Subject: Variable vacuum capacitor for our new matching network

We build matching networks that sit between a radio-frequency generator and a plasma chamber. The next one needs a motor-driven variable vacuum capacitor. We expect to buy 2,000 a year and can pay about €700 each.

It has to tune from 12 pF or less to 900 pF or more. One turn of the shaft may change it by 80 pF at most. Our stepper runs at 600 rpm and must cross the whole range within 3 seconds. It has 0.3 Nm, cut to 0.15 Nm when it homes against either end. The setting must hold with the power off. We count on 100,000 full sweeps.

Each unit must pass 4.5 kV peak. In service it carries 50 A rms at 13.56 MHz, with no water and no fan, and its surface must stay below 110 °C.

It is bolted between two flat conductors, each with six M4 screws on a 59.7 mm circle. Those of the upper conductor come from above and reach 8 mm into your terminal. That conductor has a 45 mm hole in the middle for the drive. Our coupling has a 1/4 inch (6.35 mm) bore, grips 14 mm of shaft with two set screws at a right angle, and insulates, so the shaft may be live. The coupling can't move up or down. Fitters lean on shafts, so allow for 80 N sideways at the end.

There is room for 95 mm across and 200 mm high, shaft included. Please stay under 1.5 kg, as the conductors carry it.

The maker is a vacuum-tube shop. It can spend €60,000 on tools for the whole product, and has two people skilled enough for fine assembly, so nothing should depend on hours of adjustment.

**Design reasoning**

**What the brief comes down to**

- Field: I allow 20 kV/mm between clean copper electrodes in vacuum. 4.5 kV then needs 0.225 mm. With 0.05 for sideways error that is 0.275, so the gap is 0.3 mm.
- Air load: whatever moves through the vacuum wall is pushed by 1 bar, all the time.
- Heat: 50 A flows in a thin skin of metal, and only air and the terminals cool it.

**1. Electrodes: two spirals, not sets of rings**

Nested rings would fill the same space, but 14 rings on each side means 28 diameters to form. €60,000 leaves about €2,100 for each, with nothing for the rest. One copper strip, 0.3 thick and rolled into 14 turns, does the job and is used twice, the second half a turn round. Each turn grows by 1.2 mm, which is two strips and two gaps.

The facing area at 11 mm overlap is about 35,000 mm², so C = 8.85e-12 × 0.035 / 0.0003 = 1,030 pF. Edges and strays should bring it to about 1,080. If the gap averaged 0.33, the faces would still give 940.

A groove in each plate, 0.5 deep, places every turn. Two people can't set 14 turns by eye, 4,000 times a year.

**2. Motion through the wall: a bellows with air inside**

A sliding seal would not stand a 400 °C bake, and would leak. A metal bellows seals without sliding. It is 34 inside and 46 outside, with 24 folds of 0.1 mm stainless steel. Its mean diameter of 40 gives 1,257 mm² × 0.101 MPa = 127 N toward full mesh. With the folds' own spring force I estimate 115 to 165 N. This takes up the backlash, so no spring is needed.

Bare stainless steel has some 40 times copper's resistivity, and skin loss grows with its root, so it would lose over six times as much. The bellows is therefore copper plated.

**3. Stroke and thread: M6 × 0.75**

The stroke is 18.75 mm: 11 to leave the mesh and 7.75 to draw the spirals apart. The mesh gives 94 pF per mm.

- Lead 1.0: 94 pF a turn, over the limit of 80.
- Lead 0.5: 37.5 turns, 3.75 s, too slow.
- Lead 0.75: 70 pF a turn, 25 turns, 2.5 s.

The lead angle is 2.5°. With a friction angle near 7.4° the thread locks itself, and raising 165 N takes 165 × 2.76 × tan 9.9° = 79 Nmm.

A rising screw would be simpler and would reach 196 mm, still within 200. But the coupling can't follow it, so the screw turns in place and draws a nut. The bellows keeps that nut from turning: 0.3 Nm puts 300 / (2π × 17² × 0.1) = 1.7 MPa of shear in its wall.

**4. Keeping a 0.3 gap true while it moves**

The moving plate hangs on a stainless sleeve, ground to 14.97, in a bronze guide bored 15. Standing above the housing, the guide's 49 mm tail would make the unit about 227 high. It hangs inside the bellows instead. Its two lands span 62 mm. At full mesh the spiral's tip is 42 below the lower land, so play moves it 0.015 + 42 × 0.03/61 = 0.036 mm, inside the 0.05 as long as the tolerances of bore and sleeve keep their play under 0.04.

Brazing adds its own sideways error. The guide can shift 0.4 each way on its seat, to where the meshed capacitance is least, and a clamp ring then holds it. This is one short adjustment with a meter.

**5. Vessel: drawn copper cans on a ceramic ring**

An upper can turned from solid would start as nearly 3 kg of copper, for a finished weight of about 0.2 kg. With 3 mm walls it would also add 0.3 kg and break the mass limit. Both cans are drawn from 1.21 sheet, 75 across, which serves the price.

The furnace leaves them soft. As a plate resting on its edge, a bare floor would see about 93 MPa, and soft copper yields near 50. A 3 mm plate brazed to each floor brings this to about 8 MPa. These plates also carry the fixed spiral below, and the bellows and guide above.

The alumina ring is 86 across and 26 high. Its bore is 75 at the ends and 80 between them; I estimate that the thinner wall takes 1 pF off the least capacitance.

**6. Drive head and end stops**

The cap is 29 across, so it passes the 45 hole. A thrust ball bearing takes the air load but no side load, so a flanged bush below it, with the nut as second support, takes the fitter's 80 N. Below the bush, in the thread's 5.08 core, this gives at most 80 × 28 / 12.9 = 174 MPa, and the air load adds 8, against some 200 at yield.

The nut's head is both stops: it lands on the guide's neck at full mesh and on the cap's ceiling at the other end. At 0.15 Nm the thread pushes with about 310 N. At full mesh the screw first rises by its end play; then the circlip takes that force, with 121 MPa on its groove. At 0.3 Nm it would be twice that and crush the groove, so homing must stay at the reduced torque.

With the 1 mm shim alone the end play would be about 0.2, and the coupling would be lifted as far. A thin shim between that one and the bush, picked for each unit in steps of 0.05, leaves 0.03 to 0.08.

**Making the pieces, at 2,000 a year**

- Cans and foot: drawn and pierced. One sheet thickness each, round corners.
- Spirals: cut strip, rolled, edges lapped and electropolished, since points start arcs.
- Plates, mounting ring, bellows guide: turned copper. The plates' spigots centre their neighbours, and each groove takes its angle from a flat.
- Insulator: slip cast, turned green, fired, ends ground and metallised.
- Seal rings: cut from 0.3 copper foil.
- Pump tube: sawn from soft copper tube, pinched shut after pumping.
- Bellows: hydroformed and copper plated.
- Guide, sleeve, nut, screw, clamp ring, cap: turned. The sleeve is annealed before grinding, so that it stays straight in the furnace.
- Bought: thrust bearing 7 × 17 × 6, bush, 1 mm shim, thin shims to pick from, circlip, two M2.5 set screws.

**Assembly**

1. Braze each spiral into its plate and electropolish it.
2. Braze top plate, bellows guide, pump tube and mounting ring to the upper can.
3. Braze the sleeve to the moving plate, and the bellows between that plate and the top plate. This is the head.
4. Stack foot, lower can, fixed electrode, seal rings, insulator and head in a jig, both flats to one side, and braze.
5. Hold the sleeve up with a rod; pump, bake, condition, pinch off the tube, silver the outside.
6. Fit guide and clamp ring over the rod. Pin the sleeve up, take the rod out and screw the nut in. No grease or bronze sees the bake.
7. Take the pin out and mesh the electrodes. Centre the guide and clamp it. Set the nut to a little over 1,000 pF and lock it.
8. Put bearing, screw, 1 mm shim and circlip in the cap and read the screw's end play with a dial gauge. Take circlip and shim off, add the thin shim that suits, and put them back. Fit the cap.

**Check against the brief**

- 900 pF or more: met by calculation, 1,030 from the faces alone.
- 12 pF or less: estimated 9.9, to be tested.
- 80 pF a turn: met, about 70.
- Range in 3 s: met, 2.5 s at 600 rpm.
- Torque: about 0.1 Nm expected with the bearing, to be tested.
- Homing at 0.15 Nm: met by calculation at both ends, with 121 MPa on the groove at full mesh and 310 / 20.3 = 15 MPa in the screw's core at the other; full torque against the full-mesh stop is not allowed.
- Holds without power: met by the lead angle.
- 100,000 sweeps: to be tested. I estimate 400,000, and 140,000 at the hottest. The folds go slightly past their elastic range and settle in the first strokes. A cracked bellows can't be repaired.
- 4.5 kV: 15 kV/mm in the gap, 18 at its smallest; to be tested on each unit.
- 50 A, below 110 °C: to be tested. I expect some 15 W; the bellows guide carries the folds' share to the top plate.
- Terminals, 45 hole and the coupling's grip: met. M4 threads are 8 deep, the foot has six 5 mm slots on the 59.7 circle, and 16 mm of shaft stands free.
- Coupling that can't move up or down: missed by up to 0.08 mm in homing at full mesh, where the screw lifts by the end play that its picked shim leaves. Elsewhere the air load holds it down. Before release, a few units must be homed at 0.15 Nm with the coupling on, to measure this lift and any drag on the screw. It stays open until the buyer says whether the coupling can take 0.08 mm.
- 80 N on the shaft: met with little to spare. The 174 + 8 = 182 MPa of section 6 is as if the thread began at the bush; it begins 3.5 lower, and at full mesh the nut holds the screw's end, 37 below the bush, so at most 174 × 33.5 / 37 + 8 = 166 MPa, against some 200.
- 95 × 200 mm: met, 86 × 177.6.
- 1.5 kg: met, 1.32.
- €700: not costed; pieces, brazing and tests must be priced before release. Drawn cans, one spiral used twice and self-placing grooves serve it.
- €60,000 of tools: not costed. Two cans and the foot need press tools, the bellows a forming tool and the insulator a mould. Quotes for these and the braze jigs must be added up first.
- No hours of adjustment: not shown. Guide, nut and thin shim are set on each unit; the first units must be timed.

design.py (build123d, millimetres) builds the pieces and their assembly, and ends with product, the parts list, where each made piece names the folder of its shop programs. Its other words: bodies: what moves as one, the first standing still; joins: how the copies of a body hold; joints: a tree, each at 0 in the pose drawn; flexible: thin and springy; stops: copies that meet at the end of a range; couples: gears, screws, belts and cables; springs: their two ends; order: each copy with the way it comes from, and how far; show: about six seconds of the product at work; stands: false if it is held, hung or bolted down; mounted: what a wall, door or bench holds; set: formed after fitting; part_of: the larger machine; yearly: how many are made in a year; spec: the ratings, loads, sizes and flows of such a product; fills: oil, gas, sand, potting or vacuum in a vessel, not drawn.

FILE: design.py
"""Variable vacuum capacitor, 10 to 1000 pF, 5 kV test and 3 kV working, set to its least capacitance as shipped."""
from math import asin, cos, degrees, radians, sqrt, tan

from build123d import *


# Terminals: six M4 on a circle of 59.7 in the ring, and six open slots for M4 screws in the foot
BOLT_CIRCLE, BOLT_COUNT, BOLT_ANGLE = 59.7, 6, -100
BOLT_D, BOLT_PITCH, BOLT_DRILL, BOLT_SINK = 4, 0.7, 3.3, 4.8
BOLT_DEPTH, BOLT_DRILL_DEPTH = 8, 10.5
RING_D, RING_BORE, RING_H, RING_CHAMFER = 67, 53, 13.5, 0.3
RING_FOOT_CHAMFER = 0.7  # the seams that take the filler; the outer one clears the radius of the sunk floor
FOOT_D, FOOT_NECK_D, FOOT_H, FOOT_T, FOOT_R = 71, 38, 14, 1.52, 3
FOOT_SLOT_W, FOOT_SLOT_L = 5, 7.5

# Housings: drawn cans with a rolled rim, a sunk floor and a bell mouth
CAN_D, UPPER_H, LOWER_H = 75, 65.5, 16.5
CAN_T = 1.21  # 18 gauge
FLARE_R, FLARE_H = 24, 10
RIM_R, FLOOR_R, RIM_ANGLE = 2, 1, 60
FLOOR_SINK = (RIM_R + FLOOR_R) * (1 - cos(radians(RIM_ANGLE)))
INSULATOR_D, INSULATOR_H, INSULATOR_CHAMFER = 86, 26, 0.3
INSULATOR_BORE, HOLLOW_D, HOLLOW_LAND = 75, 80, 2
FOIL_T = 0.3
FOIL_D, FOIL_BORE = INSULATOR_D - 2 * INSULATOR_CHAMFER, INSULATOR_BORE + 2 * INSULATOR_CHAMFER
BRAZE_PLAY = 0.1  # on the diameter of a brazed spigot
BACKING_D = 63  # of the plates that stiffen the two soft floors
TUBE_D, TUBE_BORE, TUBE_AT, TUBE_H = 6.35, 4.75, 20.5, 12
TUBE_TAIL = 60  # joins the vessel to the pump until it is pinched off
TUBE_SEAT_D, TUBE_SOCKET, PUMP_HOLE = 6.4, 2.5, 4.5
PINCH_W, PINCH_T, PINCH_H, PINCH_TAPER, PINCH_SLIT = 8.2, 1.8, 1.5, 4, 0.2

# Electrodes: two like spirals, half a turn apart; about 1080 pF meshed, and 9.9 pF drawn apart
STRIP_T, GAP, OVERLAP, TIP_GAP, STROKE = 0.3, 0.3, 11, 2, 18.75
SPIRAL_R, HALF_TURNS = 10.5, 28
SPIRAL_STEP = STRIP_T + GAP
SPIRAL_ENDS = SPIRAL_R - SPIRAL_STEP / 2, SPIRAL_R + (HALF_TURNS - 0.5) * SPIRAL_STEP
GROOVE_W, GROOVE_DEPTH = 0.8, 0.5  # holds the strip and, inside it, a filler wire of 0.5
STRIP_H = GROOVE_DEPTH + OVERLAP + TIP_GAP
PLATE_D, PLATE_T, PLATE_R = 56.5, 3, 0.4
SPIGOT_D, SPIGOT_H, SPIGOT_FLAT, SPIGOT_FLAT_H, HUB_H = 12, 8, 1.5, 4, 4

# Bellows: annealed by the braze, its folds are shallow enough to bear the air inside them through the bake, and many enough for the stroke
BELLOWS_D, BELLOWS_BORE, BELLOWS_FREE, BELLOWS_PLY, FOLDS = 46, 34, 73.5, 0.1, 24
SKIRT_D, SKIRT_BORE, SKIRT_L, SKIRT_R = BELLOWS_BORE - 1, 30, 50, 0.8  # the bellows guide
TOP_SPIGOT_D, BOSS_D, BOSS_H, CUFF_H, SKIRT_SEAT_H = 27, 36, 1.5, 2, 3
BOSS_DEPTH = PLATE_T + BOSS_H
TOP_PLATE_DEPTH = BOSS_DEPTH + CUFF_H + SKIRT_SEAT_H

# Guide and sleeve
GUIDE_BORE, GUIDE_D, GUIDE_L, GUIDE_FLANGE_T, NECK_D = 15, 19, 49, 2.5, 20  # M20 x 1
GUIDE_LAND, GREASE_D = 14, 15.6
SEAT_DEPTH, CLAMP_D, CLAMP_H, CLAMP_SLOT_W, CLAMP_SLOT_DEPTH = 8, 25, 5, 2.4, 1.2  # M25 x 1
SHIFT = 0.4  # the guide can be shifted that far each way to centre the electrodes
SLEEVE_PLAY, SLEEVE_BORE, SLEEVE_FLAT, TOMMY_D, TOMMY_DOWN = 0.03, 9, 0.5, 3, 16
NUT_D, NUT_AF, NUT_HEAD, NUT_THREAD_D, NUT_SHANK = 18, 16, 4, 10, 12  # M10 x 1
NUT_SINK_D, NUT_SINK_DEPTH = 6.5, 2
STOP_SET = 1  # the nut can be set that far each way in the sleeve, 94 pF a turn
SET_D, SET_PITCH, SET_L, SET_KEY, SET_SOCKET, SET_AT = 2.5, 0.45, 4, 1.3, 1.5, 6.1  # ISO 4026
PITCH, RELIEF_W, RELIEF_DEPTH, CHAMFER = 1, 2, 0.7, 0.3  # of the fastening threads
GUIDE_FLANGE_D, CLAMP_BORE, SEAT_HOLE = CLAMP_D - PITCH - 2 * SHIFT, NECK_D + 2 * SHIFT, GUIDE_D + 2 * SHIFT
SLEEVE_D, SLEEVE_TAPPED = GUIDE_BORE - SLEEVE_PLAY, NUT_SHANK + 1.5 * PITCH

# Cap, bearings and drive screw
CAP_D, CAP_H, CAP_CONE_H, CAP_CONE_ANGLE = 29, 40, 4, 30
CAP_THREAD_L, RECESS_D, RECESS_H, VENT_D, VENT_ANGLE = 5.5, 14, 3.5, 1.5, 135
BEARING_D = 17  # miniature thrust ball bearing F7-17M
BEARING_BORE, BEARING_H, BEARING_PLAY, WASHER_T, BALL_D, BALL_COUNT = 7, 6, 0.2, 2.1, 2.8, 8
POCKET_D = BEARING_D + 0.05
BUSH_D, BUSH_L, BUSH_FLANGE_D, BUSH_T, BUSH_CHAMFER, BUSH_JOINT = 8, 4, 12, 1, 0.6, 0.16  # flanged composite bush
SHIM_D, SHIM_T, THIN_SHIM_T, END_PLAY = 12, 1, 0.15, 0.05  # DIN 988; the thin one is picked for each unit
CLIP_GROOVE_D, CLIP_GROOVE_W, CLIP_T, CLIP_BACK, CLIP_LUG, CLIP_GAP, CLIP_HOLE = 5.7, 0.8, 0.7, 1.3, 2.7, 1.5, 1.2  # DIN 471
SHAFT_D, SHAFT_H, SHAFT_CHAMFER, SHAFT_R = 6.35, 18, 0.4, 0.5  # takes a 1/4 inch coupling
COLLAR_D, COLLAR_H = 8.2, 2
FLAT_DEPTH, SLOT_W, SLOT_DEPTH, PIN_HOLE, PIN_DOWN, SHAFT_ANGLE = 0.4, 1.5, 2.5, 2.4, 6, -143
STEP_D, STEP_L, STEP_CHAMFER = BEARING_BORE - 0.01, 5, 0.2
SCREW_D, SCREW_L, LEAD = 6, 47, 0.75  # M6 x 0.75: 25 turns, self-locking
JOURNAL_D, JOURNAL_L = SCREW_D - 0.02, 13.5  # f7
CLIP_DOWN = BEARING_H + BUSH_L + END_PLAY + THIN_SHIM_T + SHIM_T + CLIP_T

# Heights in the product
Z_LOWER_MOUTH = FOOT_H - FLOOR_SINK + LOWER_H
Z_INSULATOR = Z_LOWER_MOUTH + FOIL_T
Z_UPPER_MOUTH = Z_INSULATOR + INSULATOR_H + FOIL_T
Z_FLOOR = Z_UPPER_MOUTH + UPPER_H - FLOOR_SINK
Z_FIXED_PLATE = FOOT_H + CAN_T
Z_FIXED_SPIRAL = Z_FIXED_PLATE + PLATE_T - GROOVE_DEPTH
Z_MOVING_SPIRAL = Z_FIXED_PLATE + PLATE_T + TIP_GAP + STROKE
Z_MOVING_PLATE = Z_MOVING_SPIRAL + STRIP_H - GROOVE_DEPTH
Z_BELLOWS = Z_MOVING_PLATE + PLATE_T
Z_TOP_PLATE = Z_FLOOR - CAN_T
Z_GUIDE = Z_FLOOR - SEAT_DEPTH
Z_CAP_TOP = Z_FLOOR + CAP_H
WEB_H = CAP_H - BEARING_H - BUSH_L + BUSH_T
CEILING_H = WEB_H - RECESS_H
Z_NUT = Z_FLOOR + CEILING_H - NUT_HEAD
BELLOWS_L = Z_TOP_PLATE - BOSS_DEPTH - Z_BELLOWS
SLEEVE_L = Z_NUT - STOP_SET - Z_BELLOWS
NECK_TOP = Z_NUT - STROKE - Z_GUIDE

UP = (Align.CENTER, Align.CENTER, Align.MIN)
DOWN = (Align.CENTER, Align.CENTER, Align.MAX)


def circle(part, d, z):
    """The round edge of that diameter at that height."""
    return part.edges().filter_by(GeomType.CIRCLE).filter_by(lambda e: abs(2 * e.radius - d) + abs(e.arc_center.Z - z) < 0.001)


def can_line(height, inset):
    """A housing's face from mouth to axis, inset from the outside."""
    sweep_angle = degrees(asin(FLARE_H / (FLARE_R + inset)))
    with BuildLine() as line:
        flare = CenterArc((CAN_D / 2 + FLARE_R, FLARE_H), FLARE_R + inset, 180 + sweep_angle, -sweep_angle)
        wall = Line(flare @ 1, (CAN_D / 2 - inset, height - RIM_R))
        rim = JernArc(wall @ 1, wall % 1, RIM_R - inset, 90 + RIM_ANGLE)
        blend = JernArc(rim @ 1, rim % 1, FLOOR_R + inset, -RIM_ANGLE)
        Line(blend @ 1, (0, height - FLOOR_SINK - inset))
    return line.wire()


def can(height, inset=0):
    """The room inside that face."""
    with BuildPart() as part:
        with BuildSketch(Plane.XZ):
            with BuildLine():
                face = can_line(height, inset)
                add(face)
                mouth, top = face.vertices().sort_by(Axis.Y)[0], face.vertices().sort_by(Axis.X)[0]
                Polyline(mouth, (0, 0), top)
            make_face()
        revolve(axis=Axis.Z)
    return part.part


def make_upper_housing():
    with BuildPart() as part:
        add(can(UPPER_H))
        add(can(UPPER_H, CAN_T), mode=Mode.SUBTRACT)
        Hole((TOP_SPIGOT_D + BRAZE_PLAY) / 2)
        with Locations((TUBE_AT, 0)):
            Hole(TUBE_SEAT_D / 2)
    return part.part


def make_lower_housing():
    with BuildPart() as part:
        add(can(LOWER_H))  # its underside is like the upper housing's top
        add(can(LOWER_H, CAN_T), mode=Mode.SUBTRACT)
        Hole(SPIGOT_D / 2)
    return part.part


def make_insulator(height=INSULATOR_H):
    """Hollow between its two sealing ends: its wall gives a third of the least capacitance."""
    bore, hollow = INSULATOR_BORE / 2, HOLLOW_D / 2
    foot, head, slope = (height - INSULATOR_H) / 2 + HOLLOW_LAND, (height + INSULATOR_H) / 2 - HOLLOW_LAND, hollow - bore
    with BuildPart() as part:
        with BuildSketch():
            Circle(INSULATOR_D / 2)
            Circle(INSULATOR_BORE / 2, mode=Mode.SUBTRACT)
        extrude(amount=height)
        chamfer(part.edges().filter_by(GeomType.CIRCLE), INSULATOR_CHAMFER)
        with BuildSketch(Plane.XZ) as section:
            Polygon((bore, foot), (hollow, foot + slope), (hollow, head - slope), (bore, head), align=None)
            fillet(section.vertices().group_by(Axis.X)[-1], slope)
        revolve(axis=Axis.Z, mode=Mode.SUBTRACT)
    return part.part


def make_seal_ring():
    """Covers the insulator's metallised end; the housing's mouth is brazed to it on edge."""
    with BuildPart() as part:
        with BuildSketch():
            Circle(FOIL_D / 2)
            Circle(FOIL_BORE / 2, mode=Mode.SUBTRACT)
        extrude(amount=FOIL_T)
    return part.part


def hat(flange_d, inset=0):
    """The room under a face of the foot, inset from its upper face."""
    neck, flange, top = FOOT_NECK_D / 2 - inset, FOOT_T - inset, FOOT_H - inset
    with BuildPart() as part:
        with BuildSketch(Plane.XZ) as section:
            Polygon((0, -1), (flange_d / 2, -1), (flange_d / 2, flange), (neck, flange), (neck, top), (0, top), align=None)
            fillet(section.vertices().sort_by_distance((neck, flange))[0], FOOT_R + inset)
            fillet(section.vertices().sort_by_distance((neck, top))[0], FOOT_R + FOOT_T - inset)
        revolve(axis=Axis.Z)
    return part.part


def make_foot():
    with BuildPart() as part:
        add(hat(FOOT_D))
        add(hat(FOOT_D, FOOT_T), mode=Mode.SUBTRACT)
        Hole(SPIGOT_D / 2)
        with BuildSketch():
            with PolarLocations(FOOT_D / 2, BOLT_COUNT):
                SlotCenterToCenter(2 * FOOT_SLOT_L, FOOT_SLOT_W)
        extrude(amount=FOOT_T, mode=Mode.SUBTRACT)
    return part.part


def make_mounting_ring():
    with BuildPart() as part:
        Cylinder(RING_D / 2, RING_H, align=UP)
        Hole(RING_BORE / 2)
        chamfer(circle(part, RING_D, 0) + circle(part, RING_BORE, 0), RING_FOOT_CHAMFER)
        chamfer(circle(part, RING_D, RING_H) + circle(part, RING_BORE, RING_H), RING_CHAMFER)
        with Locations((0, 0, RING_H)), PolarLocations(BOLT_CIRCLE / 2, BOLT_COUNT):
            CounterSinkHole(BOLT_D / 2, BOLT_SINK / 2, BOLT_DEPTH, 90)
            Hole(BOLT_DRILL / 2, BOLT_DRILL_DEPTH)
    return part.part


def make_top_plate():
    """Stiffens the soft floor; carries the bellows and its guide below, the guide's seat and the pump tube above."""
    with BuildPart() as part:
        Cylinder(BACKING_D / 2, PLATE_T, align=DOWN)
        chamfer(circle(part, BACKING_D, -PLATE_T), CHAMFER)
        Cylinder(TOP_SPIGOT_D / 2, CAN_T, align=UP)
        Cylinder(BOSS_D / 2, BOSS_DEPTH, align=DOWN)
        Cylinder((BELLOWS_BORE - BRAZE_PLAY) / 2, BOSS_DEPTH + CUFF_H, align=DOWN)
        Cylinder((SKIRT_BORE - BRAZE_PLAY) / 2, TOP_PLATE_DEPTH, align=DOWN)
        with Locations((0, 0, CAN_T)):
            CounterBoreHole(SEAT_HOLE / 2, CLAMP_D / 2, SEAT_DEPTH)
        with Locations((0, 0, CAN_T - SEAT_DEPTH)):
            Cylinder(CLAMP_D / 2 + CHAMFER, RELIEF_W, align=UP, mode=Mode.SUBTRACT)
        with Locations((TUBE_AT, 0)):
            CounterBoreHole(PUMP_HOLE / 2, TUBE_SEAT_D / 2, TUBE_SOCKET)
    return part.part


def open_tube(height):
    """The pump tube as it is brazed in."""
    with BuildPart() as part:
        Cylinder(TUBE_D / 2, height, align=UP)
        Hole(TUBE_BORE / 2)
    return part.part


def make_pump_tube():
    """As pinched off after pumping: the flattened end is cold-welded shut, and its lip is round."""
    pinch = Plane.XY.offset(TUBE_H - PINCH_H)
    taper = pinch.offset(-PINCH_TAPER)
    with BuildPart() as part:
        add(open_tube(taper.origin.Z))
        for d, thickness, mode in (TUBE_D, PINCH_T, Mode.ADD), (TUBE_BORE, PINCH_SLIT, Mode.SUBTRACT):
            with BuildSketch(taper):
                Circle(d / 2)
            with BuildSketch(pinch):
                Ellipse((PINCH_W - TUBE_D + d) / 2, thickness / 2)
            loft(mode=mode)
        with BuildSketch(pinch):
            Ellipse(PINCH_W / 2, PINCH_T / 2)
        extrude(amount=PINCH_H - PINCH_T / 2)
        lip = Plane.XY.offset(TUBE_H - PINCH_T / 2)
        with BuildSketch(lip):
            Ellipse(PINCH_W / 2, PINCH_T / 2)
            split(bisect_by=Plane.ZX)
        revolve(axis=Axis(lip.origin, lip.x_dir), revolution_arc=180)
    return part.part


def spiral_band(inner, outer):
    """Half turns about two centres, so that the gap to its twin is the same all along; measured from the strip's inner face."""
    with BuildSketch() as band:
        with BuildLine():
            for face in inner, outer:
                for n in range(HALF_TURNS):
                    CenterArc(((n % 2 - 0.5) * SPIRAL_STEP, 0), SPIRAL_R + n * SPIRAL_STEP + face, 180 * (n % 2), 180)
            for x in SPIRAL_ENDS:
                Line((x + inner, 0), (x + outer, 0))
        make_face()
    return band.sketch


def make_spiral():
    with BuildPart() as part:
        extrude(spiral_band(0, STRIP_T), STRIP_H, dir=(0, 0, 1))  # its edges are lapped, and rounded by electropolishing
    return part.part


def groove():
    """Its outer flank places every turn of a spiral, its ends the spiral's angle."""
    with BuildPart() as part:
        with BuildSketch():
            add(spiral_band(STRIP_T - GROOVE_W, STRIP_T))
            with Locations([(x + STRIP_T - GROOVE_W / 2, 0) for x in SPIRAL_ENDS]):
                Circle(GROOVE_W / 2)
        extrude(amount=GROOVE_DEPTH, dir=(0, 0, 1))
    return part.part


def flatted(d, flat):
    """A circle with a flat toward +X."""
    with BuildSketch() as section:
        Circle(d / 2)
        with Locations((d / 2, 0)):
            Rectangle(2 * flat, d, mode=Mode.SUBTRACT)
    return section.sketch


def make_fixed_plate():
    """The spigot centres lower housing and foot; its flat shows the braze jig the spiral's angle."""
    spigot_d = SPIGOT_D - BRAZE_PLAY
    with BuildPart() as part:
        Cylinder(BACKING_D / 2, PLATE_T, align=UP)
        fillet(circle(part, BACKING_D, PLATE_T), PLATE_R)
        Cylinder(spigot_d / 2, SPIGOT_H, align=DOWN)
        chamfer(circle(part, spigot_d, -SPIGOT_H), CHAMFER)
        with Locations((spigot_d / 2, 0, -SPIGOT_H)):
            Box(2 * SPIGOT_FLAT, SPIGOT_D, SPIGOT_FLAT_H, align=UP, mode=Mode.SUBTRACT)
        with Locations((0, 0, PLATE_T - GROOVE_DEPTH)):
            add(groove(), mode=Mode.SUBTRACT)
    return part.part


def make_moving_plate():
    """The hub centres the bellows; its socket keys the sleeve's flat to the groove, which is turned by half a turn."""
    with BuildPart() as part:
        Cylinder(PLATE_D / 2, PLATE_T, align=UP)
        fillet(part.edges().filter_by(GeomType.CIRCLE), PLATE_R)
        Cylinder((BELLOWS_BORE - BRAZE_PLAY) / 2, PLATE_T + HUB_H, align=UP)
        chamfer(part.edges().group_by(Axis.Z)[-1], CHAMFER)
        add(groove(), rotation=(0, 0, 180), mode=Mode.SUBTRACT)
        with BuildSketch(Plane.XY.offset(PLATE_T)):
            add(flatted(GUIDE_BORE, SLEEVE_FLAT))
        extrude(amount=HUB_H, mode=Mode.SUBTRACT)
    return part.part


def make_bellows():
    with BuildPart() as part:
        Cylinder(BELLOWS_D / 2, BELLOWS_L, align=UP)
        Hole(BELLOWS_BORE / 2)
    return part.part


def make_bellows_guide():
    """Hangs close inside the folds: it keeps them from bowing, and takes their heat to the top plate."""
    with BuildPart() as part:
        Cylinder(SKIRT_D / 2, SKIRT_L, align=DOWN)
        fillet(circle(part, SKIRT_D, -SKIRT_L), SKIRT_R)
        Hole(SKIRT_BORE / 2)
    return part.part


def relief(d, z):
    """A thread relief in an outside thread, from that height up."""
    with BuildPart() as part:
        with BuildSketch(Plane.XY.offset(z)):
            Circle(d / 2)
            Circle(d / 2 - RELIEF_DEPTH, mode=Mode.SUBTRACT)
        extrude(amount=RELIEF_W)
    return part.part


def make_guide():
    """Fitted after sealing. Two lands with grease between them bear the sleeve; the neck takes the cap and stops the nut."""
    with BuildPart() as part:
        Cylinder(GUIDE_FLANGE_D / 2, GUIDE_FLANGE_T, align=UP)
        Cylinder(GUIDE_D / 2, GUIDE_L, align=DOWN)
        Cylinder(NECK_D / 2, NECK_TOP, align=UP)
        add(relief(NECK_D, GUIDE_FLANGE_T), mode=Mode.SUBTRACT)
        Hole(GUIDE_BORE / 2)
        chamfer(circle(part, NECK_D, NECK_TOP), RELIEF_DEPTH)
        chamfer(circle(part, GUIDE_BORE, NECK_TOP) + circle(part, GUIDE_BORE, -GUIDE_L) + circle(part, GUIDE_D, -GUIDE_L), CHAMFER)
        with Locations((0, 0, GUIDE_LAND - GUIDE_L)):
            Cylinder(GREASE_D / 2, GUIDE_L + NECK_TOP - 2 * GUIDE_LAND, align=UP, mode=Mode.SUBTRACT)
    return part.part


def make_clamp_ring():
    """Clamps the guide's flange on its seat; a toothed socket takes the four slots."""
    with BuildPart() as part:
        Cylinder(CLAMP_D / 2, CLAMP_H, align=UP)
        chamfer(part.edges().filter_by(GeomType.CIRCLE), RELIEF_DEPTH)
        Hole(CLAMP_BORE / 2)
        with Locations((0, 0, CLAMP_H)), PolarLocations(CLAMP_BORE / 2, 4):
            Box(CLAMP_D / 2, CLAMP_SLOT_W, CLAMP_SLOT_DEPTH, align=DOWN, mode=Mode.SUBTRACT)
    return part.part


def make_sleeve():
    """The flat gives the spiral's angle and lets the bellows breathe; a pin in the cross hole holds it up while the nut goes in."""
    with BuildPart() as part:
        Cylinder(SLEEVE_D / 2, SLEEVE_L, align=UP)
        chamfer(part.edges().filter_by(GeomType.CIRCLE), CHAMFER)
        extrude(flatted(SLEEVE_D, SLEEVE_FLAT), SLEEVE_L, dir=(0, 0, 1), mode=Mode.INTERSECT)
        Hole(SLEEVE_BORE / 2)
        with Locations((0, 0, SLEEVE_L)):
            Hole(NUT_THREAD_D / 2, SLEEVE_TAPPED)
        with Locations(Plane.YZ), Locations((0, SLEEVE_L - TOMMY_DOWN)):
            Hole(TOMMY_D / 2)
    return part.part


def make_set_screw():
    with BuildPart() as part:
        Cylinder(SET_D / 2, SET_L, align=DOWN)
        chamfer(circle(part, SET_D, -SET_L), CHAMFER)
        with BuildSketch():
            RegularPolygon(SET_KEY / 2, 6, major_radius=False)
        extrude(amount=-SET_SOCKET, mode=Mode.SUBTRACT)
    return part.part


def make_drive_nut():
    """Its head lands on the guide at full mesh, and meets the cap's ceiling at the least capacitance."""
    with BuildPart() as part:
        with BuildSketch():
            Circle(NUT_D / 2)
            Rectangle(NUT_D, NUT_AF, mode=Mode.INTERSECT)
        extrude(amount=NUT_HEAD)
        Cylinder(NUT_THREAD_D / 2, NUT_SHANK, align=DOWN)
        add(relief(NUT_THREAD_D, -RELIEF_W), mode=Mode.SUBTRACT)
        chamfer(circle(part, NUT_THREAD_D, -NUT_SHANK), RELIEF_DEPTH)
        with Locations((0, 0, NUT_HEAD)):
            CounterBoreHole(SCREW_D / 2, NUT_SINK_D / 2, NUT_SINK_DEPTH)
            with PolarLocations(SET_AT, 2):
                Hole(SET_D / 2, NUT_HEAD)
    return part.part


def make_cap():
    with BuildPart() as part:
        Cylinder(CAP_D / 2, CAP_H - CAP_CONE_H, align=UP)
        extrude(part.faces().sort_by(Axis.Z)[-1], CAP_CONE_H, taper=CAP_CONE_ANGLE)
        with Locations((0, 0, CAP_H)):
            CounterBoreHole(BUSH_D / 2, POCKET_D / 2, BEARING_H)
        chamfer(circle(part, POCKET_D, CAP_H), CHAMFER)
        Cylinder(RECESS_D / 2, WEB_H, align=UP, mode=Mode.SUBTRACT)
        chamfer(circle(part, BUSH_D, WEB_H), BUSH_CHAMFER)
        Cylinder(NECK_D / 2 - PITCH / 2, CEILING_H, align=UP, mode=Mode.SUBTRACT)
        Cylinder(NECK_D / 2, CAP_THREAD_L, align=UP, mode=Mode.SUBTRACT)
        with Locations((0, 0, CAP_THREAD_L)):
            Cylinder(NECK_D / 2 + CHAMFER, RELIEF_W, align=UP, mode=Mode.SUBTRACT)
        with Locations(Plane.YZ.offset(CAP_D / 2)), Locations((0, CAP_THREAD_L + RELIEF_W / 2)):
            Hole(VENT_D / 2, CAP_D / 2)
    return part.part


def make_drive_screw():
    """Two flats at a right angle take a coupling's set screws; the slot lies between them, the cross hole in one."""
    with BuildPart() as part:
        Cylinder(COLLAR_D / 2, COLLAR_H, align=UP)
        Cylinder(SHAFT_D / 2, SHAFT_H, align=UP)
        fillet(circle(part, SHAFT_D, COLLAR_H), SHAFT_R)
        Cylinder(STEP_D / 2, STEP_L, align=DOWN)
        Cylinder(JOURNAL_D / 2, JOURNAL_L, align=DOWN)
        with Locations((0, 0, -JOURNAL_L)):
            Cylinder(SCREW_D / 2, SCREW_L - JOURNAL_L, align=DOWN)
        with BuildSketch(Plane.XY.offset(-CLIP_DOWN)):
            Circle(SCREW_D / 2)
            Circle(CLIP_GROOVE_D / 2, mode=Mode.SUBTRACT)
        extrude(amount=CLIP_GROOVE_W, mode=Mode.SUBTRACT)
        chamfer(circle(part, SHAFT_D, SHAFT_H), SHAFT_CHAMFER)
        chamfer(circle(part, COLLAR_D, COLLAR_H), CHAMFER)
        chamfer(circle(part, STEP_D, -STEP_L), STEP_CHAMFER)
        chamfer(circle(part, SCREW_D, -SCREW_L), RELIEF_DEPTH)
        with Locations((0, 0, COLLAR_H + SHAFT_R)), PolarLocations(SHAFT_D / 2, 2, angular_range=180):
            Box(2 * FLAT_DEPTH, SHAFT_D, SHAFT_H, align=UP, mode=Mode.SUBTRACT)
        with Locations((0, 0, SHAFT_H)):
            Box(COLLAR_D, SLOT_W, SLOT_DEPTH, rotation=(0, 0, 45), align=DOWN, mode=Mode.SUBTRACT)
        with Locations(Plane((0, 0, SHAFT_H - PIN_DOWN), z_dir=(0, 1, 0))):
            Hole(PIN_HOLE / 2)
    return part.part


def bearing_washer(bore, outside):
    with BuildPart() as part:
        Cylinder(outside / 2, WASHER_T, align=UP)
        Hole(bore / 2)
        chamfer(part.edges().group_by(Axis.Z)[0], CHAMFER)
        with Locations((0, 0, BEARING_H / 2)):
            Torus((BEARING_BORE + BEARING_D) / 4, BALL_D / 2 + 0.01, mode=Mode.SUBTRACT)
    return part.part


def make_housing_washer():
    return bearing_washer(BEARING_BORE + BEARING_PLAY, BEARING_D)


def make_shaft_washer():
    return bearing_washer(BEARING_BORE, BEARING_D - BEARING_PLAY)


def make_ball_cage():
    with BuildPart() as part:
        Cylinder(BEARING_D / 2 - BEARING_PLAY, BALL_D / 3)
        Hole(BEARING_BORE / 2 + BEARING_PLAY)
        with PolarLocations((BEARING_BORE + BEARING_D) / 4, BALL_COUNT):
            Sphere(BALL_D / 2)
    return part.part


def make_bush():
    with BuildPart() as part:
        with Locations((0, 0, BUSH_T)):
            Cylinder(BUSH_D / 2, BUSH_L, align=DOWN)
        chamfer(circle(part, BUSH_D, BUSH_T - BUSH_L), BUSH_CHAMFER, BUSH_CHAMFER * tan(radians(20)),
                reference=part.faces().filter_by(GeomType.CYLINDER)[0])
        Cylinder(BUSH_FLANGE_D / 2, BUSH_T, align=UP)
        Hole(SCREW_D / 2)
        fillet(circle(part, SCREW_D, BUSH_T), 0.9 * BUSH_T)
        with Locations((0, -BUSH_FLANGE_D / 2)):
            Box(BUSH_JOINT, BUSH_FLANGE_D, 3 * BUSH_L, mode=Mode.SUBTRACT)
    return part.part


def shim(thickness):
    with BuildPart() as part:
        Cylinder(SHIM_D / 2, thickness, align=UP)
        Hole(SCREW_D / 2)
    return part.part


def make_shim_ring():
    return shim(SHIM_T)


def make_thin_shim():
    """Takes up most of the screw's end play; lies above the shim ring, clear of the circlip's groove."""
    return shim(THIN_SHIM_T)


def make_circlip():
    inner, across = CLIP_GROOVE_D / 2, CLIP_GAP / 2 + CLIP_HOLE
    with BuildPart() as part:
        with BuildSketch() as flat:
            with Locations((0, 0.2 * CLIP_BACK)):
                Circle(inner + 0.8 * CLIP_BACK)
            with Locations((-across, -0.6 * inner), (across, -0.6 * inner)):
                Rectangle(2 * CLIP_HOLE, inner + CLIP_LUG, align=(Align.CENTER, Align.MAX))
            Circle(inner + CLIP_LUG, mode=Mode.INTERSECT)
            Circle(inner, mode=Mode.SUBTRACT)
            Rectangle(CLIP_GAP, inner + 2 * CLIP_LUG, align=(Align.CENTER, Align.MAX), mode=Mode.SUBTRACT)
            fillet(flat.vertices(), 0.15 * CLIP_BACK)
            down = sqrt((inner + CLIP_LUG - CLIP_HOLE) ** 2 - across**2)
            with Locations((-across, -down), (across, -down)):
                Circle(CLIP_HOLE / 2, mode=Mode.SUBTRACT)
        extrude(amount=CLIP_T)
    return part.part


if __name__ == "__main__":
    seal_ring, spiral, set_screw = make_seal_ring(), make_spiral(), make_set_screw()
    bolts = Rot(0, 0, BOLT_ANGLE)
    assembly = Compound(children=[
        bolts * make_foot(),  # Foot-1
        Location((0, 0, Z_LOWER_MOUTH), (180, 0, 0)) * make_lower_housing(),  # Lower housing-1
        Location((0, 0, Z_FIXED_PLATE)) * make_fixed_plate(),  # Fixed plate-1
        Location((0, 0, Z_FIXED_SPIRAL)) * spiral,  # Spiral electrode-1
        Location((0, 0, Z_MOVING_SPIRAL), (0, 0, 180)) * spiral,  # Spiral electrode-2
        Location((0, 0, Z_LOWER_MOUTH)) * seal_ring,  # Seal ring-1
        Location((0, 0, Z_INSULATOR)) * make_insulator(),  # Insulator-1
        Location((0, 0, Z_INSULATOR + INSULATOR_H)) * seal_ring,  # Seal ring-2
        Location((0, 0, Z_MOVING_PLATE)) * make_moving_plate(),  # Moving plate-1
        Location((0, 0, Z_BELLOWS)) * make_sleeve(),  # Sleeve-1
        Location((0, 0, Z_BELLOWS)) * make_bellows(),  # Bellows-1
        Location((0, 0, Z_TOP_PLATE - BOSS_DEPTH - CUFF_H)) * make_bellows_guide(),  # Bellows guide-1
        bolts * Location((0, 0, Z_UPPER_MOUTH)) * make_upper_housing(),  # Upper housing-1
        bolts * Location((0, 0, Z_TOP_PLATE)) * make_top_plate(),  # Top plate-1
        bolts * Location((0, 0, Z_FLOOR)) * make_mounting_ring(),  # Mounting ring-1
        bolts * Location((TUBE_AT, 0, Z_TOP_PLATE - TUBE_SOCKET)) * make_pump_tube(),  # Pump tube-1
        Location((0, 0, Z_GUIDE)) * make_guide(),  # Guide-1
        Location((0, 0, Z_GUIDE + GUIDE_FLANGE_T)) * make_clamp_ring(),  # Clamp ring-1
        Location((0, 0, Z_NUT)) * make_drive_nut(),  # Drive nut-1
        *[Location((x, 0, Z_NUT - STOP_SET + SET_L)) * set_screw for x in (SET_AT, -SET_AT)],  # Set screw
        Location((0, 0, Z_FLOOR), (0, 0, VENT_ANGLE)) * make_cap(),  # Cap-1
        Location((0, 0, Z_FLOOR + WEB_H), (180, 0, 0)) * make_bush(),  # Bush-1
        Location((0, 0, Z_CAP_TOP - BEARING_H)) * make_housing_washer(),  # Housing washer-1
        Location((0, 0, Z_CAP_TOP - BEARING_H / 2)) * make_ball_cage(),  # Ball cage-1
        Location((0, 0, Z_CAP_TOP), (180, 0, 0)) * make_shaft_washer(),  # Shaft washer-1
        Location((0, 0, Z_CAP_TOP), (0, 0, SHAFT_ANGLE)) * make_drive_screw(),  # Drive screw-1
        Location((0, 0, Z_CAP_TOP - CLIP_DOWN + CLIP_T)) * make_shim_ring(),  # Shim ring-1
        Location((0, 0, Z_CAP_TOP - CLIP_DOWN + CLIP_T + SHIM_T)) * make_thin_shim(),  # Thin shim-1
        Location((0, 0, Z_CAP_TOP - CLIP_DOWN)) * make_circlip(),  # Circlip-1
    ])


def thread(male, d, start, end, pitch=PITCH, x=0):
    return {"male": male, "d": d, "pitch": pitch, "from": [x, 0, start], "to": [x, 0, end]}


def put(copy, travel, way=(0, 0, 1)):
    return {"put": [copy], "from": list(way), "travel": travel}


COPPER, SILVERED = "copper OFHC", "#b9b1a3 silver"
BEARING = {"bought": "thrust ball bearing F7-17M, 7 x 17 x 6", "material": "bearing steel 100Cr6", "finish": "ground steel"}
TUNE_RANGE, BELOW = 360 * STROKE / LEAD, (0, 0, -1)

product = {
    "name": "Variable vacuum capacitor 10-1000 pF",
    "yearly": 2000,
    "part_of": "RF matching network",
    "stands": False, "mounted": ["Mounting ring-1", "Foot-1"],  # in use it is bolted between two conductors
    "pieces": {
        "Foot": {"folder": "foot", "material": COPPER, "finish": "#5c574f silver"},
        "Lower housing": {"folder": "lower_housing", "material": COPPER, "finish": SILVERED},
        "Upper housing": {"folder": "upper_housing", "material": COPPER, "finish": SILVERED},
        "Mounting ring": {"folder": "mounting_ring", "material": COPPER, "finish": SILVERED},
        "Seal ring": {"folder": "seal_ring", "material": COPPER, "finish": SILVERED},
        "Pump tube": {"folder": "pump_tube", "material": COPPER, "finish": SILVERED, "set": True},
        "Insulator": {"folder": "insulator", "material": "ceramic Al2O3", "finish": "#f4f5f6 ceramic"},
        "Top plate": {"folder": "top_plate", "material": COPPER, "finish": "copper",
                      "threads": [thread(False, CLAMP_D, CAN_T, CAN_T - SEAT_DEPTH + RELIEF_W)]},
        "Bellows guide": {"folder": "bellows_guide", "material": COPPER, "finish": "copper"},
        "Fixed plate": {"folder": "fixed_plate", "material": COPPER, "finish": "copper"},
        "Moving plate": {"folder": "moving_plate", "material": COPPER, "finish": "copper"},
        "Spiral electrode": {"folder": "spiral", "material": COPPER, "finish": "copper"},
        "Bellows": {"folder": "bellows", "material": "stainless steel 316L", "finish": "copper"},
        "Guide": {"folder": "guide", "material": "phosphor bronze", "finish": "bronze",
                  "threads": [thread(True, NECK_D, NECK_TOP, GUIDE_FLANGE_T + RELIEF_W)]},
        "Clamp ring": {"folder": "clamp_ring", "material": "stainless steel 303", "finish": "stainless steel",
                       "threads": [thread(True, CLAMP_D, 0, CLAMP_H)]},
        "Sleeve": {"folder": "sleeve", "material": "stainless steel 304L", "finish": "stainless steel",
                   "threads": [thread(False, NUT_THREAD_D, SLEEVE_L, SLEEVE_L - SLEEVE_TAPPED)]},
        "Drive nut": {"folder": "drive_nut", "material": "bronze CuSn12", "finish": "bronze",
                      "threads": [thread(True, NUT_THREAD_D, -NUT_SHANK, -RELIEF_W),
                                  thread(False, SCREW_D, NUT_HEAD - NUT_SINK_DEPTH, -NUT_SHANK, LEAD),
                                  *(thread(False, SET_D, NUT_HEAD, 0, SET_PITCH, x) for x in (SET_AT, -SET_AT))]},
        "Cap": {"folder": "cap", "material": "aluminium 6061-T6", "finish": "#9c2228 anodised",
                "threads": [thread(False, NECK_D, 0, CAP_THREAD_L)]},
        "Drive screw": {"folder": "drive_screw", "material": "stainless steel 303", "finish": "stainless steel",
                        "threads": [thread(True, SCREW_D, -SCREW_L, -JOURNAL_L, LEAD)]},
        "Set screw": {"bought": "ISO4026 M2.5x4"},
        "Bush": {"bought": "flanged composite bush 6 x 8 x 4, flange 12", "material": "mild steel strip with sintered bronze and PTFE lining",
                 "finish": "tin-plated steel", "grams": 1.1},
        "Shim ring": {"bought": "shim ring 6 x 12 x 1, steel, DIN 988", "material": "steel strip, cold rolled", "finish": "steel", "grams": 0.7},
        "Thin shim": {"bought": "shim ring 6 x 12 x 0.15, steel, DIN 988", "material": "steel strip, cold rolled", "finish": "steel", "grams": 0.1},
        "Circlip": {"bought": "shaft circlip DIN 471 6 x 0.7, groove 5.7 x 0.8", "material": "spring steel", "finish": "blackened spring steel",
                    "grams": 0.14, "flexible": True},
        "Housing washer": {**BEARING, "grams": 2.5},
        "Ball cage": {**BEARING, "grams": 1.5},
        "Shaft washer": {**BEARING, "grams": 2.5},
    },
    "bodies": {
        "envelope": ["Upper housing-1"],
        "screw": ["Drive screw-1", "Shaft washer-1", "Thin shim-1", "Shim ring-1", "Circlip-1"],  # the ball cage goes round at half its speed
        "electrode": ["Moving plate-1", "Spiral electrode-2", "Sleeve-1", "Drive nut-1", "Set screw-1", "Set screw-2"],
    },
    "joins": [
        ["Foot-1", "Lower housing-1", "braze"], ["Fixed plate-1", "Lower housing-1", "braze"],
        ["Spiral electrode-1", "Fixed plate-1", "braze"], ["Lower housing-1", "Seal ring-1", "braze"],
        ["Seal ring-1", "Insulator-1", "braze"], ["Seal ring-2", "Insulator-1", "braze"],
        ["Upper housing-1", "Seal ring-2", "braze"], ["Mounting ring-1", "Upper housing-1", "braze"],
        ["Pump tube-1", "Upper housing-1", "braze"], ["Pump tube-1", "Top plate-1", "braze"],
        ["Top plate-1", "Upper housing-1", "braze"], ["Bellows guide-1", "Top plate-1", "braze"],
        ["Bellows-1", "Top plate-1", "braze"],  # its other end is brazed to the moving plate
        ["Spiral electrode-2", "Moving plate-1", "braze"], ["Sleeve-1", "Moving plate-1", "braze"],
        ["Bush-1", "Cap-1", "press"],
    ],
    "joints": [
        # Past full mesh the screw rises by its end play, until the circlip stops it against the bush
        {"name": "tune", "type": "hinge", "on": "envelope", "moves": "screw", "at": [0, 0, Z_CAP_TOP], "axis": [0, 0, 1], "range": [0, TUNE_RANGE]},
        {"name": "mesh", "type": "slide", "on": "envelope", "moves": "electrode", "at": [0, 0, Z_GUIDE], "axis": [0, 0, 1], "range": [-STROKE, 0]},
    ],
    "couples": [{"follows": "mesh", "drive": "tune", "ratio": -LEAD / 360, "between": ["Drive nut-1", "Drive screw-1"]}],
    "stops": [
        {"joint": "mesh", "at": -STROKE, "between": ["Drive nut-1", "Guide-1"]},
        {"joint": "mesh", "at": 0, "between": ["Drive nut-1", "Cap-1"]},
    ],
    # The bellows also seals, carries the current and keeps the electrode from turning. It is 15 short of its free length as drawn
    # and 4 over it at full mesh; with the air in it, it always pushes toward full mesh, with 165 to 115 N
    "springs": [{"copy": "Bellows-1", "from": ["electrode", [0, 0, Z_BELLOWS]], "to": ["envelope", [0, 0, Z_BELLOWS + BELLOWS_L]]}],
    "fills": [{"in": "Upper housing-1", "of": "vacuum", "litres": 0.3},
              {"in": "Guide-1", "of": "synthetic grease", "litres": 0.0005}],  # drive screw and thrust bearing are greased too
    "order": [
        # Brazed in steps, with filler foil and wire. First each spiral goes on its plate, its turns kept upright in the groove
        # by a spacer strip, and is then electropolished
        {"group": "fixed electrode", "steps": [{"put": ["Fixed plate-1"]}, put("Spiral electrode-1", 15)]},
        {"group": "moving electrode", "steps": [{"put": ["Moving plate-1"]}, put("Spiral electrode-2", 15, BELOW)]},
        {"group": "lid", "steps": [{"put": ["Upper housing-1"]}, put("Top plate-1", 70, BELOW), put("Bellows guide-1", 60, BELOW),
                                   put("Pump tube-1", 10), put("Mounting ring-1", 12)]},
        {"group": "head", "steps": [{"put": ["@moving electrode"]}, put("Sleeve-1", 10), put("Bellows-1", 100), put("@lid", 100)]},
        # The closing jig holds spigot and sleeve in line, with both their flats to one side
        {"group": "vessel", "steps": [
            {"put": ["Foot-1"]}, put("Lower housing-1", 10), put("@fixed electrode", 20),
            put("Seal ring-1", 10), put("Insulator-1", 10), put("Seal ring-2", 10), put("@head", 25)]},
        {"put": ["@vessel"]},
        # With a pull rod in the sleeve it is pumped, baked and conditioned at high voltage, then pinched off from above
        # in the empty well, and silvered. Guide and clamp ring go on over the rod
        put("Guide-1", 85), put("Clamp ring-1", 35), put("Drive nut-1", 16),
        # As the electrodes mesh, the guide is shifted to where their capacitance is least, and clamped;
        # then the nut, lying on the guide, is turned to a little over 1000 pF and locked
        {"put": ["Set screw-1", "Set screw-2"], "from": [0, 0, 1], "travel": 6},
        {"group": "drive", "steps": [
            {"put": ["Cap-1"]}, put("Bush-1", 35, BELOW),
            {"put": ["Housing washer-1", "Ball cage-1", "Shaft washer-1"], "from": [0, 0, 1], "travel": 10},
            put("Drive screw-1", 50), put("Thin shim-1", 40, BELOW), put("Shim ring-1", 40, BELOW), put("Circlip-1", 40, BELOW)]},
        put("@drive", 40),
    ],
    "show": [{"move": {"tune": TUNE_RANGE}, "seconds": 4}, {"move": {"tune": TUNE_RANGE / 2}, "seconds": 2}],
    "spec": {
        "size": [86, 86, 178], "grams": 1320,
        "mates": [["Mounting ring-1", "PCD 59.7"], ["Mounting ring-1", "M4"], ["Drive screw-1", "1/4 inch shaft coupling"],
                  ["Foot-1", "PCD 59.7"]],  # in open slots, not holes
        # The bellows breathes both ways into the cap, and that through its vent
        "flows": [{"of": "air", "bar": 0, "in": [0, NECK_D / 2 - 1.5, Z_NUT - 3], "out": [0, SKIRT_BORE / 2 - 2, Z_BELLOWS + 10]}],
        "vacuum": ["Upper housing-1", "Lower housing-1", "Insulator-1", "Seal ring-1", "Seal ring-2", "Bellows-1", "Top plate-1",
                   "Pump tube-1", "Fixed plate-1", "Moving plate-1", "Spiral electrode-1", "Spiral electrode-2"],
        "mbar": 1e-6, "bake_c": 400,  # baked before guide, nut, cap and bearings are fitted
        "range_c": [0, 125], "rpm": 600, "watts": 15,
        "work": [{"drive": "tune", "by": "motor", "out": "mesh", "travel": STROKE, "newtons": 165, "rated": 400}],
        "loads": [{"joint": "tune", "newton_metres": 0.4},
                  {"on": "Drive screw-1", "newtons": 100, "way": [1, 0, 0], "at": [0, 0, Z_CAP_TOP + SHAFT_H]}],  # a hand on the shaft
    },
}
